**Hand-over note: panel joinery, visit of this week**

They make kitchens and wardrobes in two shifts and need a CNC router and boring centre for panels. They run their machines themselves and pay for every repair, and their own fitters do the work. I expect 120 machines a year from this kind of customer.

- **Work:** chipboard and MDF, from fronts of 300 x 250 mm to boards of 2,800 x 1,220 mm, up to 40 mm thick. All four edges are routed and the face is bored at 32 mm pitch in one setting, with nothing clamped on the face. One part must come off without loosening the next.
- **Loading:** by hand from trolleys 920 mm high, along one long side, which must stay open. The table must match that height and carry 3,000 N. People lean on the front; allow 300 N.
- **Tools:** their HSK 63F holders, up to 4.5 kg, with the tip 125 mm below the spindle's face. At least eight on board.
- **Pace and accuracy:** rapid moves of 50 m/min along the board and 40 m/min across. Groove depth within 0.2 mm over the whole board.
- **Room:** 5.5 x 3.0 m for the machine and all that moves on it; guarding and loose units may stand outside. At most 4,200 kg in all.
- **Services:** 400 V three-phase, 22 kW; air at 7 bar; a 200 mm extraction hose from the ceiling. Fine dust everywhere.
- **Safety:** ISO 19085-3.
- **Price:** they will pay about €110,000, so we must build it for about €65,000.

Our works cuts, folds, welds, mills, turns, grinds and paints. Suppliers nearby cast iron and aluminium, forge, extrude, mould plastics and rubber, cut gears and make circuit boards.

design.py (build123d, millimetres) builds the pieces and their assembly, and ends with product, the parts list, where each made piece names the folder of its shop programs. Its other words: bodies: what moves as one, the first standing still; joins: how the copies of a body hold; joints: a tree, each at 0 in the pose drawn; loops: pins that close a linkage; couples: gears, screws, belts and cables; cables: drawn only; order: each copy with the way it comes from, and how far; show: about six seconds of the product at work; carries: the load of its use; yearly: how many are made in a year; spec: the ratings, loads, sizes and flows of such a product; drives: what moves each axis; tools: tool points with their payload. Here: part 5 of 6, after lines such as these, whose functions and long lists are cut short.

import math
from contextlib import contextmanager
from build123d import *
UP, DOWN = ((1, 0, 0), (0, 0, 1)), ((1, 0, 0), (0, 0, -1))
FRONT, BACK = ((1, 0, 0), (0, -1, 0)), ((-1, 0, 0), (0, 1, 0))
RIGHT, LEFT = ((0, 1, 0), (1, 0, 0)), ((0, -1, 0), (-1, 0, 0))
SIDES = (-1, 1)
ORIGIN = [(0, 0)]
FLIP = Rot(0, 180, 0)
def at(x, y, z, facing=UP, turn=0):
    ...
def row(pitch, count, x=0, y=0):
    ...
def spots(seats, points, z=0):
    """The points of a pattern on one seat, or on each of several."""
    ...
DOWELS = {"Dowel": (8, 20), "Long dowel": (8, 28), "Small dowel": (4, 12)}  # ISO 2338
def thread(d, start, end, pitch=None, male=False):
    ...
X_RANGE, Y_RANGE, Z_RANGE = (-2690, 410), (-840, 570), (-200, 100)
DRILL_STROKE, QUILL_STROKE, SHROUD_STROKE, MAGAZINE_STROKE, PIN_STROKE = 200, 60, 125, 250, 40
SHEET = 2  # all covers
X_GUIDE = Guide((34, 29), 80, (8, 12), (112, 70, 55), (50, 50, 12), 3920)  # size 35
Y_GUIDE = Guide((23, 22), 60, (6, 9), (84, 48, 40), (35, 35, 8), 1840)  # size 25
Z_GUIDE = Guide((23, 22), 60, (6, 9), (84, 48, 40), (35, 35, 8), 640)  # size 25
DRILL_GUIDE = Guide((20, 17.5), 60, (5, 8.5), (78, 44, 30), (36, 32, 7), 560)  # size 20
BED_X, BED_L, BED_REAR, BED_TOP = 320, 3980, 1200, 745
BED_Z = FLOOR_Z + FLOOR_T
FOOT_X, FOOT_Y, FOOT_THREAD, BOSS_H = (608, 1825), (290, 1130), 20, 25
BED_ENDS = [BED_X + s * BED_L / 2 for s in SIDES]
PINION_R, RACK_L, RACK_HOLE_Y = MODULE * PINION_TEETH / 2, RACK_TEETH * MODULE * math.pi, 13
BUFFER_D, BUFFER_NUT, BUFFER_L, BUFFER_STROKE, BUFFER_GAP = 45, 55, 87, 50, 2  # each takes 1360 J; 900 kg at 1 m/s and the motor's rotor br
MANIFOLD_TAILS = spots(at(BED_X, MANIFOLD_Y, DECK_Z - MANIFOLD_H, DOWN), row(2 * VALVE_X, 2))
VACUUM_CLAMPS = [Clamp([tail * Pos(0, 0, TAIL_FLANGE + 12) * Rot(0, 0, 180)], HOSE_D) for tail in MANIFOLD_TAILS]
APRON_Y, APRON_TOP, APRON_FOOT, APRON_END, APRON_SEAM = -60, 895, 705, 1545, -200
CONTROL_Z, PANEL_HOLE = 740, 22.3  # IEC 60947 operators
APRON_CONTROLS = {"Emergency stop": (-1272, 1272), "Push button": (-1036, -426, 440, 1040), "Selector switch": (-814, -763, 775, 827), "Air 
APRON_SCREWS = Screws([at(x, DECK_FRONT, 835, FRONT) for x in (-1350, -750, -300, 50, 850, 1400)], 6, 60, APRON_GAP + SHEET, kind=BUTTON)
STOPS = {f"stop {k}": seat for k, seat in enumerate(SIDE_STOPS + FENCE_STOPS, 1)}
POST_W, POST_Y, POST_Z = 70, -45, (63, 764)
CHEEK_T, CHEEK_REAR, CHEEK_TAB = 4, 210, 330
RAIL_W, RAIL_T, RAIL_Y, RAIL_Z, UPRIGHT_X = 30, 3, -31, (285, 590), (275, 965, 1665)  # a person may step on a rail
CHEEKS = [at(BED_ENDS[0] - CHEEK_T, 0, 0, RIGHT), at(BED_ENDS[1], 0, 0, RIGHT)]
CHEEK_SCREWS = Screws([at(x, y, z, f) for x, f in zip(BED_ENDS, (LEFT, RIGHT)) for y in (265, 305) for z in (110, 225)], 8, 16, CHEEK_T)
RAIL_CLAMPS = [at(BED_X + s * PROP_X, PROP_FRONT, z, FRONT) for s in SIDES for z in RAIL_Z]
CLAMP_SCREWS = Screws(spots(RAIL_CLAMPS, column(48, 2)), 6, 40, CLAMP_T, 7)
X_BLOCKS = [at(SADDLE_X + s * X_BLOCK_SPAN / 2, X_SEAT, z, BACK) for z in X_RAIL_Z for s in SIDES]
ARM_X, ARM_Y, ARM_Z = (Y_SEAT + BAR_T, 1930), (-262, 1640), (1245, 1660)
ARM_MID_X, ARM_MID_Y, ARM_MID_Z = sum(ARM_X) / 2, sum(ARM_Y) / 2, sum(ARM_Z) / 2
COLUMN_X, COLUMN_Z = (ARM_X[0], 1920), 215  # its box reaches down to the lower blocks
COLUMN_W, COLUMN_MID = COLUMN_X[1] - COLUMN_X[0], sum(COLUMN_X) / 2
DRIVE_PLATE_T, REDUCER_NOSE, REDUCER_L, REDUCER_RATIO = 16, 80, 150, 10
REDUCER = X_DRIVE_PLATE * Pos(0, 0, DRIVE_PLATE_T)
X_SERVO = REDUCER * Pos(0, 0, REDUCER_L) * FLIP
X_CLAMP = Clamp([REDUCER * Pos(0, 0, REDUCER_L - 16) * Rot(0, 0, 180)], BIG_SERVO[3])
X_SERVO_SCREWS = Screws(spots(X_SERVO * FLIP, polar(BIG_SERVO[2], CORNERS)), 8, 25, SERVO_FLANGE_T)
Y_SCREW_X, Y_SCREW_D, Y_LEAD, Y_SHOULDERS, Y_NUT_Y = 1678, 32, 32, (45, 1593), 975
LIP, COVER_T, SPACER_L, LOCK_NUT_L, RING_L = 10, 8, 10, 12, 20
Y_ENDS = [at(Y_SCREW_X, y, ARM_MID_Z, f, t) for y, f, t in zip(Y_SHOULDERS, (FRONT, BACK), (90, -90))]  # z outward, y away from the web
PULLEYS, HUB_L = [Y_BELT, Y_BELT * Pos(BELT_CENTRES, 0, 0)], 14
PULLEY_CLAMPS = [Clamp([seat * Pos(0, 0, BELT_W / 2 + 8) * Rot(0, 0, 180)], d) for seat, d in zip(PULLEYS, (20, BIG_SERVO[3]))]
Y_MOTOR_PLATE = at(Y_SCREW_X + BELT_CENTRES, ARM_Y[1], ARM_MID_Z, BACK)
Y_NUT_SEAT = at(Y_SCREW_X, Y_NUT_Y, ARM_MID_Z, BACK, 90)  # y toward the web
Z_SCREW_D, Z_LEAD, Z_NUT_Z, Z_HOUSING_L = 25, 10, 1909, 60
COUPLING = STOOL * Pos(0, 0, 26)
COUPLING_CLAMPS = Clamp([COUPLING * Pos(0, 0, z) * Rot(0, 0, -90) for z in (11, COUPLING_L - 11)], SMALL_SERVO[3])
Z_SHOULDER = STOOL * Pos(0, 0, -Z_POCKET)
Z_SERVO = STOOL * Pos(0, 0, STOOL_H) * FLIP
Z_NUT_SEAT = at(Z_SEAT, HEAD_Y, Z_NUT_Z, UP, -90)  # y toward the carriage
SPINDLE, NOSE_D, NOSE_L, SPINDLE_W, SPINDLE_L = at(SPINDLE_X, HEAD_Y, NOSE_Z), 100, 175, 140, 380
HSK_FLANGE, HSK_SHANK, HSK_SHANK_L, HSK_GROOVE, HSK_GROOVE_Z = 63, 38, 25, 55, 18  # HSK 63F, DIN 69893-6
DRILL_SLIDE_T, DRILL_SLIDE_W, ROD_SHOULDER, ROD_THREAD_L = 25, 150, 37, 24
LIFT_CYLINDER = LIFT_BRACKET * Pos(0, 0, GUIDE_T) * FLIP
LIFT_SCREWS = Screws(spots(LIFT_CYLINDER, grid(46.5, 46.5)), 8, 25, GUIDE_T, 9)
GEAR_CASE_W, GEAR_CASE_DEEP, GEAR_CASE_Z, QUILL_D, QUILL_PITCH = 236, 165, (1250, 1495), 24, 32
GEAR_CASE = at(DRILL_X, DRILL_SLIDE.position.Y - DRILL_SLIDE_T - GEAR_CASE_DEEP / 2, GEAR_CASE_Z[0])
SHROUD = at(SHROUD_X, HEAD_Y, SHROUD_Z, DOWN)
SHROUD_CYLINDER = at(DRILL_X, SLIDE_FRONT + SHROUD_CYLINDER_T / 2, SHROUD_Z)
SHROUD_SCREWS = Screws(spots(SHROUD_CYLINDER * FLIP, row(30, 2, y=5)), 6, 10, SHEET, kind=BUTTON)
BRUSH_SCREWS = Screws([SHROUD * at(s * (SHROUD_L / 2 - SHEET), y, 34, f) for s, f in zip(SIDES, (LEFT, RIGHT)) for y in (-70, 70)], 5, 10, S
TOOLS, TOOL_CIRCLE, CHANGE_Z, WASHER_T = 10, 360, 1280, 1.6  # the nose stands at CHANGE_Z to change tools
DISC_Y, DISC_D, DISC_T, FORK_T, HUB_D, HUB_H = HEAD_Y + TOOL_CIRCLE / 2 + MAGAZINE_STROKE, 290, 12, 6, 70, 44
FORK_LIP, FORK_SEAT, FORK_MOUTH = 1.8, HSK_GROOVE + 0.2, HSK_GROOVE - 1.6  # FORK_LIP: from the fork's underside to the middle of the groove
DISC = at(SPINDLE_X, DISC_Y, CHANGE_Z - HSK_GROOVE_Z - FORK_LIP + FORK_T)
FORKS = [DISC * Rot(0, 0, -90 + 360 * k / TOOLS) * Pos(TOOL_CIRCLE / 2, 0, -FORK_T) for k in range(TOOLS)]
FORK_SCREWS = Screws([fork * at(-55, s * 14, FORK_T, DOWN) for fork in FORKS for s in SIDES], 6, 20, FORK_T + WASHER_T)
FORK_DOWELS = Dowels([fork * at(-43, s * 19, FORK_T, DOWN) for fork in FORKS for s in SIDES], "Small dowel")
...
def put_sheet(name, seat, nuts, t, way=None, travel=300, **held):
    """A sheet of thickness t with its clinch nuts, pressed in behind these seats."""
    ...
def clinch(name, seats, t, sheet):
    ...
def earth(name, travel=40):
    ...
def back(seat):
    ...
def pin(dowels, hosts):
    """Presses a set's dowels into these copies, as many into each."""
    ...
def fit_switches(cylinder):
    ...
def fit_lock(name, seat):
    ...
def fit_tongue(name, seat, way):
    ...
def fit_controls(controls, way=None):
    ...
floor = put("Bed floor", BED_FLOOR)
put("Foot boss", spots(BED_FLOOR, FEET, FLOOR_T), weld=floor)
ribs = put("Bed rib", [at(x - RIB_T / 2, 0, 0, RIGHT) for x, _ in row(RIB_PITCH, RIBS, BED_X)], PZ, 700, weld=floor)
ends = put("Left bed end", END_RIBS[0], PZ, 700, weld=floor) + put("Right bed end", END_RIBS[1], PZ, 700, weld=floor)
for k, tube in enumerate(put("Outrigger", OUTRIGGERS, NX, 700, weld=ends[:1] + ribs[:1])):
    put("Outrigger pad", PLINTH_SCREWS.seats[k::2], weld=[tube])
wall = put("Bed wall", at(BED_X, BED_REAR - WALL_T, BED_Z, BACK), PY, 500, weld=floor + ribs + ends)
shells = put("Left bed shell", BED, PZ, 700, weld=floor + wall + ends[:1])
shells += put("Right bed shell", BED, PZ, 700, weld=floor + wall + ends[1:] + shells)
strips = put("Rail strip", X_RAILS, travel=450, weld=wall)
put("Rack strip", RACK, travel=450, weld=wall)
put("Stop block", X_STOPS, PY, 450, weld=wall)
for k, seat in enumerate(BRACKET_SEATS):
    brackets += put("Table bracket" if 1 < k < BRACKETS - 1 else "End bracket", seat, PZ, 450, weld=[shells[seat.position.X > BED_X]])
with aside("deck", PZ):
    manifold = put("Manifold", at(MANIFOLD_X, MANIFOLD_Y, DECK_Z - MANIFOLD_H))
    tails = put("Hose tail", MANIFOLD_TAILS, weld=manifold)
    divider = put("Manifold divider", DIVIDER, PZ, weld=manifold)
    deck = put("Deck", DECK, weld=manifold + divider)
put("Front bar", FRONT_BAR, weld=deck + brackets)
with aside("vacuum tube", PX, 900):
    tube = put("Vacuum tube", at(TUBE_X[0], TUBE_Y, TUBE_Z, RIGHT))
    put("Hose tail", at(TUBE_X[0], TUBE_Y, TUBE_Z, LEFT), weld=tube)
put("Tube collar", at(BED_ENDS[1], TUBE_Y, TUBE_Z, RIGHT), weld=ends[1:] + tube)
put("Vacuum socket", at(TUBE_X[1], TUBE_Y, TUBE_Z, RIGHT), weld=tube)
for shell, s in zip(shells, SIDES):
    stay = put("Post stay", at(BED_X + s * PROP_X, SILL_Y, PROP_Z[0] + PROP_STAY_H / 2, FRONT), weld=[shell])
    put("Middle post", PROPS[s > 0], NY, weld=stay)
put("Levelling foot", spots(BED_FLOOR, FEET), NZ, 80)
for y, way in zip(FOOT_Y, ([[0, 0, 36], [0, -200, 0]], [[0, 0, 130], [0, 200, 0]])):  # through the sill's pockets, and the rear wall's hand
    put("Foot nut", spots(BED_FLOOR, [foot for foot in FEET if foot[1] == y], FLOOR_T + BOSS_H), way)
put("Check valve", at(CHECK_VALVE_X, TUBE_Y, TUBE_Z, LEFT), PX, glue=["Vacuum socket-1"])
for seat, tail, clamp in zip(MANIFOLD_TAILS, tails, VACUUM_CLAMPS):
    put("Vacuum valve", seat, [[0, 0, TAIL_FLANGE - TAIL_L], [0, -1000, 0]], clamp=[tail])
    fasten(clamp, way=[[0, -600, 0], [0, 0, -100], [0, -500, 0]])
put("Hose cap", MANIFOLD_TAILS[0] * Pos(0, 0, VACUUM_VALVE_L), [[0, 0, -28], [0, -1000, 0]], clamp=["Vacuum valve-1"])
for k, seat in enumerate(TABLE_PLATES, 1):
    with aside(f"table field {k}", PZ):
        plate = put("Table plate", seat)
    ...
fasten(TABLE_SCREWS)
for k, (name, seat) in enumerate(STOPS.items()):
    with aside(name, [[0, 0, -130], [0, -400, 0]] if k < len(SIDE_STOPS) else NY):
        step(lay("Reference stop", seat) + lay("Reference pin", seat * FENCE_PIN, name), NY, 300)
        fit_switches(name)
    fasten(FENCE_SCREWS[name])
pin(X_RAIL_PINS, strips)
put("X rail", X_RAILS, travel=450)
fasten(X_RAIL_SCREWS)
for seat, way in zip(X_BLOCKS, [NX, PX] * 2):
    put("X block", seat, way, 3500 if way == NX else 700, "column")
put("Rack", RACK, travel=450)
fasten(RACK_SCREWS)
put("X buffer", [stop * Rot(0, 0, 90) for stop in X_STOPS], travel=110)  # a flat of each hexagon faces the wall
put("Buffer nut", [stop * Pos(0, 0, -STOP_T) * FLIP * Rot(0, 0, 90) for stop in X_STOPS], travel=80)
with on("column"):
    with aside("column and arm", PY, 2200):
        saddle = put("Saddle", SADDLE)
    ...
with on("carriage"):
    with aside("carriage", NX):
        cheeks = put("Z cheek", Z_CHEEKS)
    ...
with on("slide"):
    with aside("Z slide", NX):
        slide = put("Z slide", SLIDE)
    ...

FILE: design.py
# ---- magazine, junction box, duct and hood
with on("carriage"):
    beam = put("Magazine beam", MAGAZINE_BEAM, [[-30, 0, 0], [0, 600, 0]])
    fasten(BEAM_SCREWS)
    pin(FEED_DOWELS, beam)
    feed = put_unit(FEED, {"Feed cylinder": "carriage", "Feed cylinder carriage": "magazine"}, travel=600)
    fasten(FEED_SCREWS)
    fit_switches("Feed cylinder")
    with on("magazine"):
        pin(LEG_DOWELS, feed[1:])
        pin(SHELF_DOWELS, put("Magazine leg", MAGAZINE_LEG, travel=600))
        fasten(LEG_SCREWS)
        put("Magazine shelf", MAGAZINE_SHELF, NZ, 200)
        put_unit(INDEXER, {"Index drive motor": "magazine", "Index shaft": "disc"}, travel=1100)
        fasten(SHELF_SCREWS, INDEXER_SCREWS)
    with on("disc"):
        with aside("disc", NZ, 200):
            pin(HUB_DOWELS, put("Magazine hub", HUB))
            pin(FORK_DOWELS, put("Magazine disc", DISC, NZ))
            forks = put("Tool fork", FORKS, NZ)
            put("Fork washer", spots(FORK_SCREWS.seats, ORIGIN, FORK_T), travel=30)
            fasten(HUB_SCREWS, FORK_SCREWS)
        fasten(HUB_END_SCREW)
        for seat, fork in list(zip(FORKS, forks))[1:]:
            put("Tool holder", seat * Pos(0, 0, HSK_GROOVE_Z + FORK_LIP), [list(Plane(seat).x_dir * 55), [0, 0, -150]], snap=[fork])
    with aside("junction box", PX):
        junction = put_sheet("Junction box", JUNCTION_BOX, BOX_LID_SCREWS.seats[:2], SHEET)
        put("Chain bracket", Y_CHAIN.bracket, NY, weld=junction)
        put("Box grommet", BOX_ENTRY * Pos(0, 0, -SHEET) * FLIP, travel=400, snap=junction)
        put_sheet("Junction box side", JUNCTION_BOX, BOX_LID_SCREWS.seats[2:], SHEET, weld=junction)
        put("Board standoff", spots(BOARD, BOARD_HOLES, -STANDOFF_L), NX, press=junction)
        put("Box seal", JUNCTION_BOX * Pos(0, BOX_H / 2, 0), PZ, glue=junction)
        put("Box seal", JUNCTION_BOX * Pos(0, -BOX_H / 2 - SHEET, 0), NZ, glue=junction)
    fasten(BOX_SCREWS)
    put("Valve island", VALVE_ISLAND, [[60, 0, 0], [0, 30, 0], [300, 0, 0]])
    fasten(VALVE_SCREWS, way=[[90, 0, 0], [0, 0, 400]])
    put("Output board", BOARD)
    put("Terminal strip", TERMINAL_STRIP)
    put("Coupler block", COUPLERS, [[100, 0, 0], [0, 30, 0], [300, 0, 0]])
    fasten(BOARD_SCREWS, TERMINAL_SCREWS)
    with aside("box lid", PX):
        put("Box lid", JUNCTION_BOX)
        put("Lid edging", JUNCTION_BOX * BOX_NOTCH, NX, 130)
    put("Duct bracket", DUCT, NX)
    fasten(BOX_LID_SCREWS, DUCT_BRACKET_SCREWS)
    put("Dust duct", DUCT)
    fasten(DUCT_SCREWS)
    for k, half, way, screws in ((1, "Rear", [[0, 460, 0], [-900, 0, 0]], HOOD_REAR_SCREWS), (0, "Front", [[0, -830, 0], [-800, 0, 0]], HOOD_FRONT_SCREWS)):
        with aside(f"{half} hood", way, 900):
            hood = put(f"{half} hood", HOOD)
            put(f"{half} skirt frame", HOOD, NZ, weld=hood)
            if half == "Rear":
                clinch("Clinch nut", SEAM_SCREWS.seats, SHEET, hood)
                put("Hood roof", HOOD_ROOF, PZ, weld=hood)
                put("Hinge pin", HOOD_HINGES, PY, weld=hood)
                put("Door switch", DOOR_SWITCH)
                fasten(DOOR_SWITCH_SCREWS)
            for layer in ("left", "right", "left inner", "right inner"):
                put(f"{half} {layer} curtain", HOOD, NZ)
            put_sheet(f"{half} curtain clamp", HOOD, SKIRT_SCREWS[k].seats, SKIRT_T, NZ)
            fasten(SKIRT_SCREWS[k])
            if half == "Front":
                for name, seat, bolts in (("Front pane", FRONT_PANE, PANE_SCREWS), ("Facet pane", FACET_PANE, FACET_SCREWS)):
                    put(name, seat, [list(back(seat) * 60), [0, 900, 0]])
                    fasten(bolts)
                    put("Pane nut", [bolt * FLIP for bolt in bolts.seats], travel=15)
                put_sheet("Top band", HOOD, BAND_SCREWS.seats, SHEET, PY, 900)
                fasten(BAND_SCREWS)
        fasten(screws, HOOD_SIDE_SCREWS[k])
    fasten(SEAM_SCREWS)
with on("Hood door"), aside("Hood door", [[0, 0, 23], [0, 15, 0], [-300, 0, 0]]):
    put("Hinge sleeve", HOOD_HINGES, PX, weld=put("Hood door", HOOD_DOOR))
    fit_lock("Hood", HOOD_LOCK)
    fit_tongue("Hood", HOOD_LOCK, PX)

# ---- cable chains
CHAINS = ((X_CHAIN, ("bed", "column"), PY), (Y_CHAIN, ("column", "carriage"), PX))
for chain, between, way in CHAINS:
    parts = [lay(name, seat, body)[0] for seat, body in zip(chain.ends, between) for name in ("Chain end", "Chain cable clamp")]
    parts += [lay(("Inner chain link", "Outer chain link")[k % 2], seat, body)[0] for k, (seat, body) in enumerate(zip(chain.links, chain.names))]
    step(parts, way, 300)
    for screws, body in zip(chain.screws, between):
        fasten(screws, way=[[0, 0, 80], [300 * v for v in way]], body=body)

# ---- front frame and apron
with aside("front frame", NY, 900):
    POSTS = [at(x + s * (POST_W / 2 + CHEEK_T), POST_Y, POST_Z[0]) for x, s in zip(BED_ENDS, SIDES)]
    rails = put("Front rail", [at(BED_ENDS[0], RAIL_Y, z, RIGHT) for z in RAIL_Z], NY)
    put("Upright", [at(BED_X + s * x, RAIL_Y, RAIL_Z[0] + RAIL_W / 2) for s in SIDES for x in UPRIGHT_X], NY, weld=rails)
    for seat, cheek, name, x in zip(POSTS, CHEEKS, ("Left ledge", "Right ledge"), (BED_ENDS[0], APRON_END + 2)):
        plate = put("Frame cheek", cheek, PY, weld=rails)
        post = put("End post", seat, NY, weld=plate)
        put("Post cap", seat * Pos(0, 0, POST_Z[1] - POST_Z[0] - 3), weld=post)
        put(name, at(x, 0, 0, RIGHT), PZ, weld=plate)
put("Rail clamp", RAIL_CLAMPS)
fasten(CHEEK_SCREWS, CLAMP_SCREWS)
put("Apron spacer", APRON_SCREWS.seats)
for name, x0, x1 in (("Left apron", -APRON_END, APRON_SEAM), ("Right apron", APRON_SEAM, APRON_END)):
    with aside(name, NY):
        put(name, Location())
        fit_controls({kind: [at(x, APRON_Y, CONTROL_Z, FRONT) for x in xs if x0 < x < x1] for kind, xs in APRON_CONTROLS.items()})
fasten(APRON_SCREWS)

# ---- cabinet
with aside("cabinet", PZ, 2500):
    plinth = put("Plinth", PLINTH)
    right = put("Right cabinet side", CABINET_RIGHT, PZ, weld=plinth)
    put("Floor grommet", FLOOR_WAY, snap=plinth)
    with aside("mounting plate", NX):
        plate = put("Mounting plate", MOUNTING_PLATE, weld=right)
        clinch("Clinch nut", [seat for screws in DEVICE_SCREWS.values() for seat in screws.seats], PLINTH_T, plate)
        clinch("Earth nut", EARTH_BAR_SCREWS.seats, PLINTH_T, plate)
    left = put_sheet("Left cabinet side", CABINET_LEFT, SERVICE_SCREWS.seats, SHEET, PZ, weld=plinth)
    face = put_sheet("Cabinet front", CABINET_FRONT, MONITOR_SCREWS.seats, SHEET, weld=plinth + left + right)
    rear = put_sheet("Cabinet back", CABINET_BACK, AIR_UNIT_SCREWS.seats + RESISTOR_SCREWS.seats + VENT_SCREWS["Rear"].seats, SHEET, weld=plinth + left + right)
    roof = put("Cabinet roof", ROOF, weld=left + right + face + rear)
    put("Roof hook", [at(CABINET_X[1] + ROOF_EAVES, y, CABINET_Z[1]) for y in HOOK_Y], PX, weld=roof)
    shelf = put("Keyboard shelf", at(CABINET_MID_X, (SHELF_Y + CABINET_Y[0]) / 2, CONSOLE_Z[0], DOWN), NY, weld=face)
    put_sheet("Console", CONSOLE, KEYPAD_SCREWS.seats, SHEET, NY, weld=face + shelf)
    HINGES = {name: [at(HINGE_X, HINGE_Y, z + s * 130) for z, s in zip(span, (1, -1))] for name, span in DOOR_Z.items()}
    put("Hinge pin", HINGES["Lower"] + HINGES["Upper"], NY, weld=left)
    put("Eye bolt", spots(ROOF, EYES, PLINTH_T))
    put("Eye nut", spots(ROOF * FLIP, EYES), travel=25)
    for seats, t in ((MAT_SOCKETS, PLINTH_T), ([GATE_SOCKET], SHEET)):
        put("Safety socket", seats, travel=40)
        put("Socket nut", [seat * Pos(0, 0, -t) * FLIP for seat in seats], travel=20)
fasten(PLINTH_SCREWS, way=[[0, 0, 200], [-700, 0, 0]])
put("Keypad", KEYPAD)
fit_controls(CONSOLE_CONTROLS, [[0, 220, 0], [-700, 0, 0]])
for name, (*_, points) in DEVICES.items():
    put(name, spots(MOUNTING_PLATE, points), travel=700)
    fasten(DEVICE_SCREWS[name])
put("Earth bar", EARTH_BAR, travel=700)
fasten(EARTH_BAR_SCREWS)
for name in (*EARTH_WAYS, "bed"):
    earth(name, 700)
put("Panel computer", MONITOR)
put("Air service unit", AIR_UNIT)
put("Brake resistor", RESISTOR)
put("Rear filter", VENTS["Rear"][0])
fasten(KEYPAD_SCREWS, MONITOR_SCREWS, AIR_UNIT_SCREWS, RESISTOR_SCREWS, VENT_SCREWS["Rear"])
put("Isolator handle", ISOLATOR)
put("Isolator", ISOLATOR * Pos(0, 0, -SHEET), NY, 30)
put("Supply gland", SUPPLY_GLAND)
put("Supply gland nut", SUPPLY_GLAND * Pos(0, 0, -SHEET) * FLIP, travel=20)
for name, filter_ in (("Lower", "Filter fan"), ("Upper", "Outlet filter")):
    with on(f"{name} door"), aside(f"{name} door", [[0, 0, 23], [-300, -100, 0]]):
        leaf = put(f"{name} door", DOORS[name])
        clinch("Clinch nut", VENT_SCREWS[name].seats, SHEET, leaf)
        put("Hinge sleeve", HINGES[name], NX, weld=leaf)
        put(filter_, VENTS[name][0])
        fasten(VENT_SCREWS[name])
        put(f"{name} door seal", DOORS[name], glue=leaf)
        if name == "Upper":
            put("Door handle", DOOR_HANDLE)
            fasten(HANDLE_SCREWS)
        fit_lock(name, LOCKS[name])
    order[-1]["turn"] = {"at": list(HINGES[name][0].position), "axis": NZ, "angle": 120}  # hung while it stands open
    fit_tongue(name, LOCKS[name], [[0, 60, 0], [-100, 0, 0], [0, 60, 0], [-700, 0, 0]])
put("Service panel", SERVICE_PANEL)
fasten(SERVICE_SCREWS)

# ---- pedestal and pump
with aside("pedestal", NY):
    halves = put("Pedestal half", PEDESTAL * Pos(0, 0, BASE_H), NY)
    plates = put("Pedestal floor", PEDESTAL * Pos(0, 0, BASE_H), PY, weld=halves) + put("Pedestal rim", PEDESTAL_PANEL * Pos(0, 0, -PEDESTAL_PLATE_T), PY, weld=halves)
    put("Pedestal half", PEDESTAL * Pos(0, 0, BASE_H) * Rot(0, 0, 180), PY, weld=halves + plates)
    put("Pedestal base", PEDESTAL, NZ)
    fasten(BASE_SCREWS)
    with aside("pedestal panel", PZ):
        put("Pedestal panel", PEDESTAL_PANEL)
        fit_controls({name: spots(PEDESTAL_PANEL, points, SHEET) for name, points in PEDESTAL_CONTROLS.items()})
        PEDESTAL_GLAND = PEDESTAL_PANEL * Pos(-55, 36, SHEET)
        put("Pedestal gland", PEDESTAL_GLAND)
        put("Gland nut", PEDESTAL_GLAND * Pos(0, 0, -SHEET) * FLIP)
    fasten(PEDESTAL_SCREWS)
put("Mains plug", MAINS_PLUG, PY)
put("Vacuum pump", PUMP, travel=700, rests=put("Pallet", PALLET, NY))


# ================================================================ materials and bought parts
WHITE, BLACK, GREY, ANODISED, ZINC = "#dcdac8 paint", "#17181a paint", "#a5a59f paint", "anodised aluminium", "zinc steel"
MADE = {
    ("structural steel S355", WHITE): """Bed floor, Foot boss, Bed rib, Left bed end, Right bed end, Bed wall, Left bed shell, Right bed shell, Rail strip, Rack strip, Stop block, End bracket, Table bracket, Deck, Front bar,
        Saddle, Striker, Column side, Saddle rib, Column floor, Column front, Column back, Arm web, Arm floor, Arm rib, Arm roof, Arm side, Arm nose, Arm tail, Rail bar, Bearing pad, Lifting lug""",
    ("mild steel S235", WHITE): """Manifold, Manifold divider, Hose tail, Vacuum tube, Tube collar, Vacuum socket, Post stay, Middle post, Outrigger, Outrigger pad, Chain bracket, Front rail, Upright, End post, Post cap, Frame cheek, Duct bracket, Roof hook""",
    ("steel DC01", WHITE): """Column hatch, Pinion guard, Belt shield, Belt guard, Junction box, Junction box side, Box lid, Rear hood, Hood roof, Hood door, Front hood, Rear skirt frame, Front skirt frame, Left ledge, Right ledge, Left apron, Right apron, Plinth, Right cabinet side,
        Left cabinet side, Mounting plate, Cabinet front, Cabinet back, Cabinet roof, Keyboard shelf, Console, Service panel, Lower door, Upper door, Pedestal panel""",
    ("steel DC01", BLACK): "Top band, Shroud, Pedestal half",
    ("mild steel S235", BLACK): "Arm cap, Shroud stub, Pedestal floor, Pedestal rim",
    ("steel DC01", ZINC): "Front curtain clamp, Rear curtain clamp, Y flag, Z flag",
    ("free-cutting steel 11SMnPb30", ZINC): "Apron spacer",
    ("steel C45", "blackened steel"): "Y spacer, Z spacer, Bearing cover, Z bearing cap, Magazine hub",
    ("aluminium 6061-T6", ANODISED): """X drive plate, Y motor plate, Y bearing block, Y nut housing, Z nut housing, Carriage, Z cheek, Z top plate, Z foot plate, Motor stool, Z slide, Spindle cheek, Drill guide plate, Drill slide,
        Lift bracket, Magazine beam, Magazine leg, Magazine shelf, Magazine disc, Rail clamp, Hood stay""",
    ("aluminium 6061-T6", "#e6e8ea aluminium"): "Table plate",
    ("cast iron", BLACK): "Pedestal base",
    ("acetal (POM)", "black plastic"): "Tool fork",
    ("PC", "clear"): "Front pane, Facet pane",
    ("PVC", "#b5a765 plastic"): """Front left curtain, Front right curtain, Rear left curtain, Rear right curtain,
        Front left inner curtain, Front right inner curtain, Rear left inner curtain, Rear right inner curtain""",
    ("FR4", "green plastic"): "Output board",
}
pieces = {name: {"folder": name.lower().replace(" ", "_"), "material": material, "finish": finish} for (material, finish), names in MADE.items() for name in map(str.strip, names.split(","))}
pieces |= {name: {"bought": f"{kind} M{d}x{length}"} for name, (kind, d, length) in screw_sizes.items()}
pieces |= {name: {"bought": f"ISO2338 {d}x{length}"} for name, (d, length) in DOWELS.items()}
pieces |= {name: {"bought": size} for name, size in {"Pane nut": "ISO7040 M5", "Eye nut": "ISO4032 M12", "Board standoff": "STANDOFF M3x12", "Pedestal gland": "GLAND M12",
                                                     "Clinch nut": "CLINCH M5", "Earth nut": "CLINCH M6", "Screw seal": "ORING 12x2.5", "Stop seal": "ORING 20x2.5"}.items()}


def buy(sold_as, finish, grams, threads=(), material="steel"):
    """grams names the pieces of the unit; threads, those that have any."""
    for name, weight in grams.items():
        pieces[name] = {"bought": sold_as, "material": material, "finish": finish[name] if isinstance(finish, dict) else finish, "grams": weight}
        if name in threads:
            pieces[name]["threads"] = threads[name]


def axial(d, z0, z1, pitch=None, male=False):
    return [thread(d, (0, 0, z0), (0, 0, z1), pitch, male)]


STEEL, DARK, NECK = "ground steel", "black plastic", axial(22, -13, 0, 1.5, True)
for axis, guide, size, rail, block in (("X", X_GUIDE, 35, 24700, 1450), ("Y", Y_GUIDE, 25, 5900, 510), ("Z", Z_GUIDE, 25, 2050, 510), ("Drill", DRILL_GUIDE, 20, 1240, 300)):
    block_name = "Drill rail block" if axis == "Drill" else f"{axis} block"
    buy(f"profile rail and carriage {size}, standard, {guide.length} long", STEEL, {f"{axis} rail": rail, block_name: block}, {block_name: guide.threads()}, "bearing steel")
buy("rack and pinion set, module 2, 32 teeth, hardened and ground", "blackened steel", {"Rack": 12800, "Pinion": 450})
buy("planetary reducer 10:1, low backlash, 200 N m, with clamping input hub", "#55585c paint", {"X reducer": 7000, "X reducer output": 1500, "X reducer input": 900}, {"X reducer": X_SERVO_SCREWS.threads(REDUCER), "X reducer input": X_CLAMP.threads(REDUCER)})
for axis, rating, case, rotor in (("X", "2.2 kW 7 N m", 8500, 3500), ("Y", "1.5 kW 4.8 N m", 6500, 2500), ("Z", "1.2 kW 3.8 N m, with 5 N m holding brake", 4800, 1300)):
    buy(f"brushless servo motor 400 V 3000 rpm {rating}, with encoder", {f"{axis} servo": BLACK, f"{axis} servo rotor": STEEL}, {f"{axis} servo": case, f"{axis} servo rotor": rotor})
buy("ball screw and nut 32 x 32, thread 1548 long, 23.7 kN", STEEL, {"Y ball screw": 10000, "Y ball nut": 1100}, {"Y ball screw": axial(25, Y_NUT_AT, Y_NUT_AT + 14, 1.5, True) + axial(25, -Y_THREAD_L - Y_NUT_AT, -Y_THREAD_L - Y_NUT_AT - 14, 1.5, True)}, "bearing steel")
buy("ball screw and nut 25 x 10, thread 678 long, 29 kN", STEEL, {"Z ball screw": 2750, "Z ball nut": 570}, {"Z ball screw": axial(20, Z_NUT_AT, Z_NUT_AT + 13, 1, True)}, "bearing steel")
for name, size, grams in (("Y", "sealed angular contact ball bearing 7205, 25 x 52 x 15", 65), ("Z", "sealed angular contact ball bearing 7204, 20 x 47 x 14", 55), ("Floating", "sealed ball bearing 6004, 20 x 42 x 12", 35)):
    buy(size, STEEL, {f"{name} bearing inner": grams, f"{name} bearing outer": grams}, material="bearing steel")
buy("precision lock nut M25 x 1.5", "blackened steel", {"Y lock nut": 55}, {"Y lock nut": axial(25, 0, LOCK_NUT_L, 1.5)})
buy("precision lock nut M20 x 1", "blackened steel", {"Z lock nut": 45}, {"Z lock nut": axial(20, 0, LOCK_NUT_L, 1)})
buy("supporting ring DIN 988, 42 x 52 x 2.5", STEEL, {"Thrust ring": 14})
buy("clamp-on buffer collar for a 32 screw", "red plastic", {"Y buffer ring": 36}, material="TPU")
buy("clamp-on buffer collar for a 25 screw", "red plastic", {"Z buffer ring": 16}, material="TPU")
buy("bellows coupling with clamping hubs, 17 to 19, 30 N m", ANODISED, {"Z coupling": 300}, {"Z coupling": COUPLING_CLAMPS.threads(COUPLING)}, material="aluminium")
buy("timing pulley HTD 5M, 60 teeth, with clamping hub 20", "blackened steel", {"Screw pulley": 1450}, {"Screw pulley": PULLEY_CLAMPS[0].threads(PULLEYS[0])})
buy("timing pulley HTD 5M, 30 teeth, with clamping hub 22", "blackened steel", {"Motor pulley": 430}, {"Motor pulley": PULLEY_CLAMPS[1].threads(PULLEYS[1])})
buy("parallel key DIN 6885 A, 6 x 6 x 22", STEEL, {"Pulley key": 6})
buy("timing belt HTD 5M, 25 wide, 530 long", "black rubber", {"Timing belt": 50}, material="rubber")
buy("hydraulic safety shock absorber M45 x 1.5, stroke 50, 1360 J", "blackened steel", {"X buffer": 1300}, {"X buffer": axial(BUFFER_D, -95, 0, 1.5, True)})
buy("lock nut M45 x 1.5", "blackened steel", {"Buffer nut": 65}, {"Buffer nut": axial(BUFFER_D, 0, 8, 1.5)})
buy("machine levelling foot M20, base 120, with a hexagon on its stud, 2000 kg", ZINC, {"Levelling foot": 2000}, {"Levelling foot": axial(FOOT_THREAD, 0, 58, male=True)})
buy("thin nut ISO 4035 M20", ZINC, {"Foot nut": 37}, {"Foot nut": axial(FOOT_THREAD, 0, 10)})
buy("inductive home switch 24 V, senses steel to 5", "yellow plastic", {"Home switch": 30}, material="PBT")
buy("magnetic cylinder switch 24 V", DARK, {"Cylinder switch": 4}, material="PA6")
buy("coded safety switch 24 V, two channels, worked by the lock's tongue", "red plastic", {"Door switch": 90}, {"Door switch": DOOR_SWITCH_SCREWS.threads(DOOR_SWITCH)}, "PBT")
buy("central grease pump 24 V 30 W, with metering valves", GREY, {"Grease pump": 3500})
buy("progressive grease distributor, 6 outlets", ZINC, {"Grease distributor": 480})
buy("cable chain 200 x 50, pitch 105, radius 200, with a strain relief clamp at each end", {"Inner chain link": "#55574f plastic", "Outer chain link": "#55574f plastic", "Chain end": DARK, "Chain cable clamp": DARK},
    {"Inner chain link": 105, "Outer chain link": 105, "Chain end": 65, "Chain cable clamp": 35}, material="PA6")
buy("finger-safe terminal strip 400 V 32 A, two tiers, 36 ways", "grey plastic", {"Terminal strip": 450}, material="PA6")
buy("block of three screened couplers, 12 poles each", "nickel", {"Coupler block": 260}, material="aluminium")
buy("split cable entry plate 200 x 170, IP54, with a grommet for each cable", "black rubber", {"Floor grommet": 300}, material="rubber EPDM")
buy("split cable entry plate 170 x 50, IP54, with a grommet for each cable", "black rubber", {"Box grommet": 60}, material="rubber EPDM")
buy("slide-in cable entry plate 230 x 115, IP54, with a grommet for each cable", "black rubber", {"Lid edging": 180}, material="rubber EPDM")
buy("self-adhesive foam sealing tape 6 x 3", "black rubber", {"Box seal": 3}, material="foam")
for name, grams in (("Lower", 90), ("Upper", 70)):
    buy(f"self-adhesive foam door seal 10 x 22, for the {name.lower()} door", "black rubber", {f"{name} door seal": grams}, material="foam")
buy("solenoid vacuum valve 3/2, 24 V 12 W, with two inlets, vacuum switch and clamping collar 50", GREY, {"Vacuum valve": 2300}, {"Vacuum valve": VACUUM_CLAMPS[0].threads(MANIFOLD_TAILS[0])}, "aluminium")
buy("non-return valve for vacuum, with a push-in socket for a 50 hose", DARK, {"Check valve": 120}, material="PVC")
buy("blanking cap for a 50 hose tail, with clip", "black rubber", {"Hose cap": 20}, material="rubber EPDM")
buy("electrospindle motor 400 V 7.5 kW, 18000 rpm, HSK 63F, with drawbar clamp, taper air blast, fan and sensors", {"Spindle": ANODISED, "Spindle shaft": STEEL}, {"Spindle": 21000, "Spindle shaft": 9000})
buy("collet chuck HSK 63F with router cutter 16", STEEL, {"Tool holder": 1200})
buy("boring head, 11 air cylinder quills at 32, motor 400 V 1.5 kW", {"Drill gear case": "#9b9d9e paint", "Drill dust hood": BLACK, "Drill quill": STEEL}, {"Drill gear case": 30000, "Drill dust hood": 1200, "Drill quill": 480}, material="aluminium")
buy("ISO air cylinder 50 x 200, magnetic piston, with a lock at each end and pilot check valves, 1178 N at 6 bar", {"Lift cylinder": "#d9dadb aluminium", "Lift cylinder rod": "chrome"}, {"Lift cylinder": 2000, "Lift cylinder rod": 850},
    {"Lift cylinder": LIFT_SCREWS.threads(LIFT_CYLINDER) + SENSOR_SCREWS["Lift cylinder"].threads(LIFT_CYLINDER), "Lift cylinder rod": axial(12, ROD_SHOULDER, ROD_SHOULDER + ROD_THREAD_L, 1.25, True)}, "aluminium")
buy("guided air cylinder 20 x 125, magnetic piston, 188 N at 6 bar", ANODISED, {"Shroud cylinder": 1200, "Shroud cylinder plate": 900},
    {"Shroud cylinder": SENSOR_SCREWS["Shroud cylinder"].threads(SHROUD_CYLINDER), "Shroud cylinder plate": SHROUD_SCREWS.threads(SHROUD_CYLINDER)}, "aluminium")
buy("strip brush in an aluminium frame 406 x 236, nylon bristles 80", "white plastic", {"Shroud brush": 1000}, {"Shroud brush": BRUSH_SCREWS.threads(SHROUD)}, "aluminium")
buy("rodless air cylinder 32 x 250 with heavy guide, magnetic piston and damped stop screws, 483 N at 6 bar", ANODISED, {"Feed cylinder": 5200, "Feed cylinder carriage": 1100},
    {"Feed cylinder": SENSOR_SCREWS["Feed cylinder"].threads(FEED), "Feed cylinder carriage": LEG_SCREWS.threads(FEED)}, "aluminium")
buy("servo gear motor 230 V 200 W 40:1, 22 N m, with brake and encoder", {"Index drive motor": BLACK, "Index shaft": STEEL}, {"Index drive motor": 3200, "Index shaft": 600}, {"Index shaft": HUB_END_SCREW.threads(INDEXER)})
buy("extraction branch 200 to 150 and 100, with air-worked diverter flap", "#8d9092 paint", {"Dust duct": 5200})
buy("CANopen valve island, 16 solenoid valves 24 V 1 W, 8 inputs, with a separate supply for one valve", GREY, {"Valve island": 1800}, material="aluminium")
buy("pop-up stop air cylinder 20 x 40, magnetic piston, spring return, 170 N at 6 bar", {"Reference stop": GREY, "Reference pin": STEEL}, {"Reference stop": 750, "Reference pin": 160},
    {"Reference stop": SENSOR_SCREWS["stop 1"].threads(STOPS["stop 1"])}, "aluminium")
buy("port plug for a vacuum table, 12, steel with a rubber seal, lifted by a magnet pen", ZINC, {"Port plug": 6})
buy("round sealing cord 4, endless, 4300 long", "black rubber", {"Table seal": 65}, material="rubber NBR")
buy("emergency stop button 22 mm, 40 mm head, twist release", "red plastic", {"Emergency stop": 28}, {"Emergency stop": NECK}, "PA6")
buy("industrial push button 22 mm", DARK, {"Push button": 18}, {"Push button": NECK}, "PA6")
buy("selector switch 22 mm", "grey plastic", {"Selector switch": 20}, {"Selector switch": NECK}, "PA6")
buy("contact block with fixing ring, 2 contacts 24 V 3 A", "grey plastic", {"Contact block": 32}, {"Contact block": axial(22, -11, 0, 1.5)}, "PA6")
buy("bulkhead quick coupling for vacuum clamps", "nickel", {"Air coupling": 90}, {"Air coupling": NECK}, "brass")
buy("panel nut M22 x 1.5", ZINC, {"Panel nut": 9}, {"Panel nut": axial(22, 0, 5, 1.5)})
buy("isolator handle, lockable", "red plastic", {"Isolator handle": 70}, {"Isolator handle": NECK}, "PA6")
buy("isolator switch 3 poles 400 V 63 A, with 40 A fuses", "grey plastic", {"Isolator": 350}, {"Isolator": axial(22, -11, 0, 1.5)}, "PA6")
buy("large washer ISO 7093 M6", ZINC, {"Fork washer": 3})
buy("ring terminal M6, for the earth wire", "tin", {"Earth lug": 4}, material="copper")
buy("toothed lock washer DIN 6798 A, M6", ZINC, {"Toothed washer": 0.3})
buy("earth bar 20 x 12, four ways M6", "tin", {"Earth bar": 440}, {"Earth bar": [t for way in EARTH_WAYS for t in EARTH_SCREWS[way].threads(EARTH_BAR)]}, "copper")
buy("mains plug IEC 60309, 5 poles 400 V 63 A", "red plastic", {"Mains plug": 700}, material="PA6")
buy("cable gland M32", "grey plastic", {"Supply gland": 30}, {"Supply gland": axial(32, -8, 0, 1.5, True)}, "PA6")
buy("gland nut M32 x 1.5", "grey plastic", {"Supply gland nut": 4}, {"Supply gland nut": axial(32, 0, 5, 1.5)}, "PA6")
buy("gland nut M12 x 1.5", "grey plastic", {"Gland nut": 1}, {"Gland nut": axial(12, 0, 3, 1.5)}, "PA6")
buy("panel socket M20, 4 poles 24 V, with dust cap", "grey plastic", {"Safety socket": 18}, {"Safety socket": axial(20, -14, 0, 1.5, True)}, "PA6")
buy("gland nut M20 x 1.5", "grey plastic", {"Socket nut": 2}, {"Socket nut": axial(20, 0, 4, 1.5)}, "PA6")
buy("eye bolt DIN 580 M12", ZINC, {"Eye bolt": 180}, {"Eye bolt": axial(12, -20, 0, male=True)})
buy("weld-on hinge 10 x 80", WHITE, {"Hinge pin": 26, "Hinge sleeve": 16}, material="mild steel S235")
buy("quarter-turn cabinet lock", "chrome", {"Lock housing": 40, "Lock insert": 20}, {"Lock housing": axial(22, -20, 0, 1.5, True), "Lock insert": axial(5, -23.2, -10)}, "zinc")
buy("tongue for a quarter-turn lock", ZINC, {"Lock tongue": 18})
buy("bow handle 96, M5", DARK, {"Door handle": 28}, {"Door handle": HANDLE_SCREWS.threads(DOOR_HANDLE)}, "PA6")
buy("filter fan 24 V 26 W, 230 m3/h, 250 square", "#b5ae98 plastic", {"Filter fan": 2000}, material="ABS V0")
buy("outlet filter, 96 square", "#d0cdbd plastic", {"Outlet filter": 80}, material="ABS V0")
buy("outlet filter, 250 square", "#d0cdbd plastic", {"Rear filter": 550}, material="ABS V0")
buy("operator keypad 24 V", "#2b2e31 plastic", {"Keypad": 600}, material="ABS V0")
buy("panel computer 17 inch 24 V 60 W", DARK, {"Panel computer": 7000}, material="aluminium")
buy("air filter and regulator 7 bar, with pressure switch, dump valve and four 3/2 valves, 24 V", GREY, {"Air service unit": 1200}, material="aluminium")
for name, sold_as, grams in (
    ("Servo drive", "servo drive 400 V 6 A, 18 A peak, with brake output and safe torque off", 4000),
    ("Spindle inverter", "frequency inverter 400 V 11 kW, with heat sink and fan", 9000),
    ("Index drive", "servo drive 230 V 200 W", 1000),
    ("Numerical control", "numerical control 24 V 40 W, with inputs and outputs", 3500),
    ("Power supply", "power supply 24 V 20 A", 1600),
    ("Safety relay", "safety relay 24 V, two channels", 350),
    ("Mat controller", "safety mat controller 24 V, three mats and two gates, two channels", 450),
    ("Standstill monitor", "standstill monitor 24 V, senses a 400 V motor's voltage, two channels", 350),
    ("Circuit breaker", "motor circuit breaker 3 poles 400 V, set to its load", 330),
    ("Contactor", "contactor 400 V 40 A, coil 24 V", 600),
):
    buy(sold_as, "#4a4e54 plastic", {name: grams}, material="PC-ABS V0")
buy("brake resistor 40 ohm 600 W, in a vented steel case, with thermal switch", ZINC, {"Brake resistor": 3200})
buy("mains filter 400 V 50 A, in a metal case", ZINC, {"Mains filter": 3000})
buy("dry rotary vane vacuum pump 250 m3/h, 400 V 5.5 kW", GREY, {"Vacuum pump": 276000}, material="cast iron")
buy("Euro pallet 1200 x 800", "pine", {"Pallet": 25000}, material="pine")
pieces["Pallet"]["prop"] = True  # packing that the pump stands on, no part of the machine

# ================================================================ motion
joints, loops, couples, drives, show = [], [], [], [], []


def joint(name, kind, on, seat, axis, moves=None, **more):
    joints.append({"name": name, "type": kind, "on": on, "moves": moves or name, "at": list(seat.position), "axis": axis, **more})


def drive(name, fixed, moving, rated, peak, speed, **more):
    drives.append({"joint": name, "by": [fixed, moving], "rated": rated, "peak": peak, "speed": speed, **more})


joint("X", "slide", "bed", X_BLOCKS[0], PX, "column", range=X_RANGE)
joint("Y", "slide", "column", Y_NUT_SEAT, PY, "carriage", range=Y_RANGE)
joint("Z", "slide", "carriage", Z_NUT_SEAT, PZ, "slide", range=Z_RANGE)
joint("spindle", "hinge", "slide", SPINDLE, NZ)
joint("drill block", "slide", "slide", LIFT_CYLINDER, NZ, range=(0, DRILL_STROKE), after={"Z": Z_RANGE[1]})
joint("shroud", "slide", "slide", SHROUD_CYLINDER, PZ, range=(0, SHROUD_STROKE))
joint("magazine", "slide", "carriage", MAGAZINE_LEG, NY, range=(0, MAGAZINE_STROKE), after={"Z": Z_RANGE[1], "shroud": SHROUD_STROKE})  # to take a tool it comes in at Z = 35, where its fork springs over the holder
joint("disc", "hinge", "magazine", DISC, PZ)
joint("X pinion", "hinge", "column", REDUCER, PY)
joint("X rotor", "hinge", "column", X_SERVO, PY)
joint("Y screw", "hinge", "column", Y_ENDS[0], PY)
joint("Y rotor", "hinge", "column", Y_MOTOR_PLATE, PY)
joint("Z screw", "hinge", "carriage", Z_SHOULDER, PZ)
for k, (quill, seat) in enumerate(zip(quills, places["Drill quill"]), 1):
    joint(f"drill {k}", "slide", "drill block", seat, NZ, range=(0, QUILL_STROKE))  # each bit also turns, at 3000 rpm, inside the bought head
    drive(f"drill {k}", "Drill gear case-1", quill, 370, 430, 300)
for k, (name, seat) in enumerate(zip(STOPS, places["Reference pin"]), 1):
    joint(name, "slide", "bed", seat, PZ, range=(0, PIN_STROKE))
    drive(name, f"Reference stop-{k}", f"Reference pin-{k}", 170, 200, 200)
for k, (name, frame, hinge, lock, wide) in enumerate([("Hood", "carriage", HOOD_HINGES[0], HOOD_LOCK, 180), *[(name, "bed", HINGES[name][0], LOCKS[name], 137.5) for name in DOORS]], 1):
    joint(f"{name} lock", "hinge", f"{name} door", lock, list(Plane(lock).z_dir), range=(0, 90), holds_by=[f"Lock housing-{k}", f"Lock insert-{k}"])
    joint(f"{name} door", "hinge", frame, hinge, NZ, range=(0, wide), after={f"{name} lock": 90}, holds_by="hand")
for chain, (fixed, moving), _ in CHAINS:
    axis = list(-Plane(chain.pin).y_dir)
    for before, name, seat, angle in zip([fixed] + chain.names, chain.names, chain.links, chain.angles(0)):
        joint(name, "hinge", before, seat, axis, range=(-angle - 2 * (name == chain.names[-1]), CHAIN_BEND - angle), limp=True)
    loops.append({"between": [name, moving], "at": list(chain.pin.position), "axis": axis})
couples += [
    {"follows": "X pinion", "drive": "X", "ratio": -math.degrees(1 / PINION_R), "between": ["Pinion-1", "Rack-1"], "unit": True},
    {"follows": "X rotor", "drive": "X pinion", "ratio": REDUCER_RATIO, "between": ["X reducer input-1", "X reducer output-1"], "unit": True},
    {"follows": "Y screw", "drive": "Y", "ratio": -360 / Y_LEAD, "between": ["Y ball screw-1", "Y ball nut-1"], "unit": True},
    {"follows": "Y rotor", "drive": "Y screw", "between": ["Motor pulley-1", "Screw pulley-1"], "belt": "Timing belt-1"},
    {"follows": "Z screw", "drive": "Z", "ratio": -360 / Z_LEAD, "between": ["Z ball screw-1", "Z ball nut-1"], "unit": True},
]
drive("X", "X servo-1", "X servo rotor-1", 2050, 6100, 1000)  # 7 N m x 10 x 0.94 on a radius of 32
drive("Y", "Y servo-1", "Y servo rotor-1", 1650, 4900, 750)  # 4.8 N m x 2 x 0.88 on a lead of 32
drive("Z", "Z servo-1", "Z servo rotor-1", 2150, 6400, 417, brake=True)  # 3.8 N m x 0.9 on a lead of 10
drive("spindle", "Spindle-1", "Spindle shaft-1", 6, 7.2, 108000)
drive("drill block", "Lift cylinder-1", "Lift cylinder rod-1", 980, 1150, 300, brake=True)  # pulling, at 6 and 7 bar; its end locks hold the head up without air, and down against the quills
drive("shroud", "Shroud cylinder-1", "Shroud cylinder plate-1", 120, 140, 300)
drive("magazine", "Feed cylinder-1", "Feed cylinder carriage-1", 480, 560, 400)
drive("disc", "Index drive motor-1", "Index shaft-1", 22, 60, 90, brake=True)


def go(x, y, seconds=0.25, **axes):
    """A step of the show. x and y count strides of two chain pitches: with each, one link of that chain rolls over."""
    move = {"X": 2 * CHAIN_PITCH * x - 1, "Y": 2 * CHAIN_PITCH * y + 1, "spindle": 360 * max(len(show) - 1, 0), **axes}
    for chain, laid, free in ((X_CHAIN, x, "X link 6"), (Y_CHAIN, -y, "Y link 3")):  # drawn taut by 1, this link and the last take up the polygon effect
        move |= {name: now - drawn for name, now, drawn in zip(chain.names[:-1], chain.angles(laid), chain.angles(0)) if name != free}
    show.append({"move": move, "seconds": seconds, "steady": True})


for high in (PIN_STROKE, 0):  # the stops rise to place a panel on the right zone, and sink once the vacuum holds it
    go(0, 0, 0.4, **dict.fromkeys(list(STOPS)[1:], high))
for k in range(1, 9):  # to the panel's corner
    go(-k, -min(k - 1, 4))
go(-8, -4, 0.5, Z=Z_RANGE[0] + 1)
for x, y in ((-7, -4), (-6, -4), (-5, -4), *[(-5, y) for y in range(-3, 2)]):  # routs two edges
    go(x, y, 0.3)
go(-5, 1, 0.7, Z=Z_RANGE[1], shroud=SHROUD_STROKE)
go(-5, 1, 0.6, **{"Z": 18, "drill block": DRILL_STROKE, "drill 2": QUILL_STROKE, "drill 4": QUILL_STROKE})  # bores two holes
go(-5, 1, 0.6, **{"Z": Z_RANGE[1], "drill block": 0, "drill 2": 0, "drill 4": 0})

for x, more in ((-4, {"magazine": MAGAZINE_STROKE / 2}), (-3, {"magazine": MAGAZINE_STROKE}), (-2, {"magazine": MAGAZINE_STROKE / 2}), (-1, {"magazine": 0})):  # the magazine comes to the spindle
    go(x, 1, 0.3, **more)
go(0, 0, 0.5, Z=0, shroud=0, disc=360 / TOOLS)

# ================================================================ cables and hoses
# Supply: 400 V, three phases, neutral and earth, 40 A, in 10 mm2 through the plug, the gland, the fused isolator and the filter, to breakers 1, 4 and 5.
#   Breaker 1, 32 A, and contactors 1 and 2 in series (10 mm2), which the safety relay drops once the drives have braked:
#     breaker 6, 16 A (2.5 mm2) -> servo drives 1 to 3 (6 A, 18 A peak) -> X, Y and Z servo (4 x 1.5 mm2, Z with a pair for its 24 V brake), each with an encoder cable back;
#     breaker 7, 25 A (4 mm2) -> inverter (11 kW; the thermal switch of its brake resistor trips it) -> spindle (4 x 4 mm2) and its sensors;
#     breaker 2, 4 A, and contactor 3 -> drill motor (3.5 A); breaker 3, 2 A -> index drive (230 V between a phase and neutral) -> magazine motor, brake and encoder.
#   Breaker 4, 12 A, and contactor 4 -> vacuum pump, which runs on through a stop.
#   Breaker 5, 2 A -> power supply, 24 V 20 A: control, computer, keypad, safety units, buttons, switches, filter fan, grease pump, the two vacuum valves, the air unit's valves and the island's bus node.
#   Stop circuit, two channels: the four stop buttons and the mat controller -> safety relay -> contactors 1 and 2, and the 24 V of the island's valves.
#     The mat controller reads the hood door's switch, the gate of the fence round the sides and back, and three mats that cover the floor to 1500 in front of the hood's reach.
#     A mat that is stepped on or unplugged stops the drives; the apron's buttons work the vacuum and the stops only, and the pedestal, which starts the cycle, stands beyond the mats in use.
#     Mats, fence and the ramp over the pedestal's cable travel packed and are set up on site; they are left off
#   Tool release: its valve has a supply of its own, through two relays in series on the output board, which the standstill monitor pulls in only while the spindle stands.
#   Inputs: the X limit switches and the Y and Z home switches -> control; the switches of the three sunk stops of each zone, in series -> control;
#     both end switches of drill lift, shroud and magazine -> island -> CANopen -> control, which holds each move until the one before has reported its end.
#   In the junction box, the strip takes 27 cores (Z servo 6, drill motor 4, spindle 4, earth 1, the 24 V and safety cable 12); encoders and sensors pass through the screened couplers.
#   Earth, 10 mm2: from the filter to the earth bar, and from there, each from a screw of its own, to bed, column and head (carriage and slide).
#   Air, 6 bar: service unit -> each side stop and each zone's two front stops, and -> valve island -> drill block lift, 11 quills, shroud, magazine, tool release with taper blast, and dust flap.
#   Vacuum: pump -> hose -> check valve and tube -> the two valves, linked by a hose -> the manifold's two zones -> table; the apron's couplings branch off the valves.
#   Grease: pump -> the X blocks, and -> distributor -> Y blocks and nut, and the slide.
cables, GREASE_D, SENSOR_D, EARTH_D, FEED_D = [], 4, 4, 6.5, 18
ORANGE, GREEN, CABLE_BLACK, CABLE_GREY, CONDUIT, BLUE, DUST_HOSE, EARTH = "#c8642a rubber", "#3f7a4a rubber", "black rubber", "#8e8e88 rubber", "#e2e0d4 plastic", "#3a68b0 plastic", "#b99c6b rubber", "#9bb62c rubber"
DROP = (FLOOR_WAY * Pos(0, -15, 0)).position
LUGS = {name: seat * at(0, -26, TOOTHED_T + 3.5, FRONT) for name, seat in EARTH_SEATS.items()}
STRIP_TOP, STRIP_FACE, VALVE_FACE = (TERMINAL_STRIP * Pos(0, 20, 25)).position, (TERMINAL_STRIP * Pos(0, 0, 50)).position, (VALVE_ISLAND * Pos(0, 0, 65)).position


def cable(d, finish, *legs):
    """A leg is a body and the corners of a straight run on it, rounded at 3.5 d; between two legs the cable hangs free."""
    through = []
    for body, *corners in legs:
        corners = [c.position if isinstance(c, Location) else Vector(c) for c in corners]
        ways = [(b - a).normalized() for a, b in zip(corners, corners[1:])]
        points = [(corners[0], ways[0])]
        for corner, a, b in zip(corners[1:], ways, ways[1:]):
            cut = 3.5 * d * math.tan(math.radians(a.get_angle(b)) / 2)
            points += [(corner - a * cut, a), (corner + b * cut, b)]
        through += [[body, [round(v, 1) for v in p], [round(v, 3) for v in w]] for p, w in points + [(corners[-1], ways[-1])]]
    cables.append({"d": d, "finish": finish, "through": through})


def plug(seat, out):
    """The last straight into a socket whose z looks outward."""
    return seat * Pos(0, 0, out), seat


def in_chain(chain, lane, fixed, moving):
    ends = [spots(end, row(40, 2, -25, lane), CHAIN_AXIS) for end in chain.ends]
    return (fixed, *ends[0]), *[(name, *spots(link, row(10, 2, CHAIN_PITCH / 2, lane))) for name, link in zip(chain.names, chain.links)], (moving, *ends[1][::-1])


def down_from(name, k, across, lane, z, forward=0):
    """From the terminals under a device, and through the cabinet's floor to height z."""
    _, h, deep, points = DEVICES[name]
    start = (MOUNTING_PLATE * Pos(points[k][0] + across, points[k][1] - h / 2, deep - 40)).position
    level = 1150 if start.Z > 1150 else 680
    return start, (start.X, start.Y, level), (DROP.X - lane, DROP.Y - forward, level), (DROP.X - lane, DROP.Y - forward, z)


def switch_leads(cylinder):
    return [seat * at(0, 21, SENSOR_T / 2, BACK) for seat in SENSORS[cylinder]]


def lanes(sizes, gap):
    return [sum(sizes[:k]) + d / 2 + k * gap - (sum(sizes) + (len(sizes) - 1) * gap) / 2 for k, d in enumerate(sizes)]


# ---- from the cabinet through the X chain; the first ten go on through the arm and the Y chain
TRUNK = {  # diameter, sheath, and the device, its number and the place on its terminals
    "Z power": (11, ORANGE, "Servo drive", 2, 20), "Z encoder": (8, GREEN, "Servo drive", 2, -20), "drill motor": (10, CABLE_BLACK, "Contactor", 2, 0),
    "spindle sensors": (8, CONDUIT, "Spindle inverter", 0, -50), "spindle power": (16, ORANGE, "Spindle inverter", 0, 50), "24 V": (11, CABLE_BLACK, "Safety relay", 0, 2),
    "index motor": (10, ORANGE, "Index drive", 0, 0), "bus": (7, GREEN, "Numerical control", 0, 50), "air": (12, CONDUIT, "air", 0, 0), "earth": (EARTH_D, EARTH, "to head", 0, 0),
    "Y home": (5, CABLE_GREY, "Numerical control", 0, 70), "Y power": (11, ORANGE, "Servo drive", 1, 20), "Y encoder": (8, GREEN, "Servo drive", 1, -20), "grease pump": (6, CABLE_BLACK, "Numerical control", 0, 90),
    "column earth": (EARTH_D, EARTH, "to column", 0, 0), "X home": (5, CABLE_GREY, "Numerical control", 0, 110), "X power": (12, ORANGE, "Servo drive", 0, 20), "X encoder": (8, GREEN, "Servo drive", 0, -20),
}
TRUNK_D = [row_[0] for row_ in TRUNK.values()]
ARM_LANES = dict(zip([*list(TRUNK)[:10], "grease"], lanes(TRUNK_D[:10] + [GREASE_D], 4)))
BOX_ENDS = {"Z encoder": 815, "spindle sensors": 828, "index motor": 842, "Z power": 875, "drill motor": 930, "spindle power": 955, "24 V": 985, "earth": 1015}  # y: three on the couplers, five on the strip
ISLAND_ENDS = {"air": 900, "bus": 825}


def through_arm(name, start, end):
    """From the column's head along the arm, and through the Y chain into the junction box. start and end give their corners for the cable's x there."""
    w, roof = ARM_LANES[name], ARM_Z[1] + CHAIN_AXIS
    x, (top_x, _, top) = ARM_MID_X + 0.9 * w, (Y_CHAIN.pin * Pos(0, 1.15 * w, 0)).position
    arm = (x, 1365, 1400), (x, 665, 1400), (x, 665, roof), (x, 600, roof)
    return (*start(x), *arm), *in_chain(Y_CHAIN, 1.15 * w, "column", "carriage"), ("carriage", (top_x, 785, top), *end(top_x, top))


for (name, (d, sheath, source, k, across)), lane in zip(TRUNK.items(), lanes(TRUNK_D, 1.2)):
    (_, y, z), low = (X_CHAIN.pin * Pos(0, lane, 0)).position, BED_Z + d / 2 + 0.5
    inlet = (COLUMN_X[1] + 15, y, z)
    if source == "air":
        start = AIR_UNIT * Pos(-60, 0, 38), AIR_UNIT * Pos(-160, 0, 38), AIR_UNIT * Pos(-160, low - AIR_UNIT.position.Z, 38), (-1800, y, low)
    elif source in EARTH_WAYS:
        start = *plug(LUGS[source], 70)[::-1], (DROP.X - lane, DROP.Y, 450), (DROP.X - lane, DROP.Y, low), (DROP.X - lane, y, low)
    else:
        start = *down_from(source, k, across, lane, low), (DROP.X - lane, y, low)

    def rising(x, top_y=1365):
        return "column", inlet, (x, y, z), (x, y, 700), (x, top_y, 1150)

    if way := ISLAND_ENDS.get(name):
        rest = through_arm(name, rising, lambda x, top: [(x, way, top), (x, way, VALVE_FACE.Z - 25), (VALVE_FACE.X, way, VALVE_FACE.Z - 25)])
    elif way := BOX_ENDS.get(name):
        rest = through_arm(name, rising, lambda x, top: [(x, way, top), (STRIP_FACE.X, way, top)])
    elif name == "column earth":
        lug = LUGS["column"].position
        rest = [("column", inlet, (lug.X, y, z), (lug.X, lug.Y, z), lug)]
    elif name in ("Y power", "Y encoder"):
        socket = (Y_MOTOR_PLATE * Pos(0.9 * across, 0, -SERVO_L["Y"] - 22)).position
        rest = [(*rising(socket.X, 1385), (socket.X, 1385, socket.Z), socket)]
    elif name in ("X power", "X encoder"):
        socket, wide = (X_SERVO * Pos(-0.9 * across, 0, -SERVO_L["X"] - 22)).position, 1780 - across
        rest = [("column", inlet, (1600 - across, y, z), (1600 - across, wide, z), (socket.X, wide, socket.Z), socket)]
    elif name == "Y home":
        lead = (HOME_SWITCHES[1] * Pos(16, 0, 6)).position
        rest = [(*rising(1765, Y_LEAD_HOLE), (1765, Y_LEAD_HOLE, lead.Z), (lead.X, Y_LEAD_HOLE, lead.Z), lead)]
    elif name == "X home":
        lead = (HOME_SWITCHES[0] * Pos(16, 0, 6)).position
        rest = [("column", inlet, (X_LEAD_HOLE, y, z), (X_LEAD_HOLE, y, lead.Z), (X_LEAD_HOLE, lead.Y, lead.Z), lead)]
    else:
        rest = [("column", inlet, (COLUMN_MID, y, z), (COLUMN_MID, y, GREASE_PUMP.position.Z), GREASE_PUMP)]
    cable(d, sheath, ("bed", *start, (X_CHAIN.ends[0].position.X - 200, y, low)), *in_chain(X_CHAIN, lane, "bed", "column"), *rest)
cable(5, CABLE_GREY, ("column", X_SWITCHES[0] * Pos(-16, 0, 6), X_SWITCHES[1] * Pos(16, 0, 6)))


# ---- on the head
def from_strip(y, z):
    return "carriage", (STRIP_TOP.X, y, STRIP_TOP.Z), (STRIP_TOP.X, y, z)


def from_valves(y, z, x=1731):
    return "carriage", (VALVE_FACE.X, y, VALVE_FACE.Z), (x, y, VALVE_FACE.Z), (x, y, z)


def from_inputs(y, z):
    return from_valves(y, z, 1743)


def from_above(seat, out, z):
    """Down beside a port that looks sideways, and into it."""
    corner = (seat * Pos(0, 0, out)).position
    return (corner.X, corner.Y, z), corner, seat


SPINDLE_TOP = SPINDLE * Pos(0, 0, NOSE_L + SPINDLE_L + 40)
cable(28, CONDUIT, from_strip(872, 2260), ("drill block", *plug(GEAR_CASE * Pos(35, 0, 525), 480)))  # the drill motor's leads
cable(20, CONDUIT, ("carriage", *plug(VALVE_ISLAND * at(15, 45, 83, BACK), 400)[::-1]), ("drill block", *plug(GEAR_CASE * Pos(100, 65, GEAR_CASE_Z[1] - GEAR_CASE_Z[0]), 760)))  # the quills' eleven tubes
cable(25, CONDUIT, from_strip(955, 2220), ("slide", *plug(SPINDLE_TOP * Pos(50, 102, 0), 380)))  # the spindle's leads
cable(8, CONDUIT, from_strip(828, 2190), ("carriage", (1600, 940, 2260), (1590, 942, 2264)), ("slide", *plug(SPINDLE_TOP * Pos(80, 90, 0), 340)))  # its sensors
cable(6, CONDUIT, from_valves(941, 2220), ("slide", *plug(SPINDLE_TOP * Pos(80, 110, 0), 360)))  # release air
for d, y, s in ((11, 897, 1), (8, 815, -1)):
    socket = (Z_SERVO * Pos(18 * s, 0, -SERVO_L["Z"] - 11)).position + Vector(0, 12, 0)
    cable(d, CABLE_BLACK, (*from_strip(y, socket.Z - 80), (1600, 880 - 10 * s, socket.Z), (socket.X, 880 - 10 * s, socket.Z), socket))
cable(10, CABLE_BLACK, (*from_strip(842, 2195), (1400, 1020, 2195), (1400, 1020, 1900)), ("magazine", *plug(INDEXER * Pos(0, 0, 230), 100)))
lead = (HOME_SWITCHES[2] * Pos(0, 10, 6)).position
cable(5, CABLE_GREY, (*from_strip(932, 2170), (lead.X, lead.Y, 2170), lead))
lead = (DOOR_SWITCH * Pos(0, 45, 8)).position
cable(5, CABLE_GREY, (*from_strip(1005, 2180), (lead.X, 1044, 2180), (lead.X, 1044, 1890), (lead.X, lead.Y, 1890), lead))
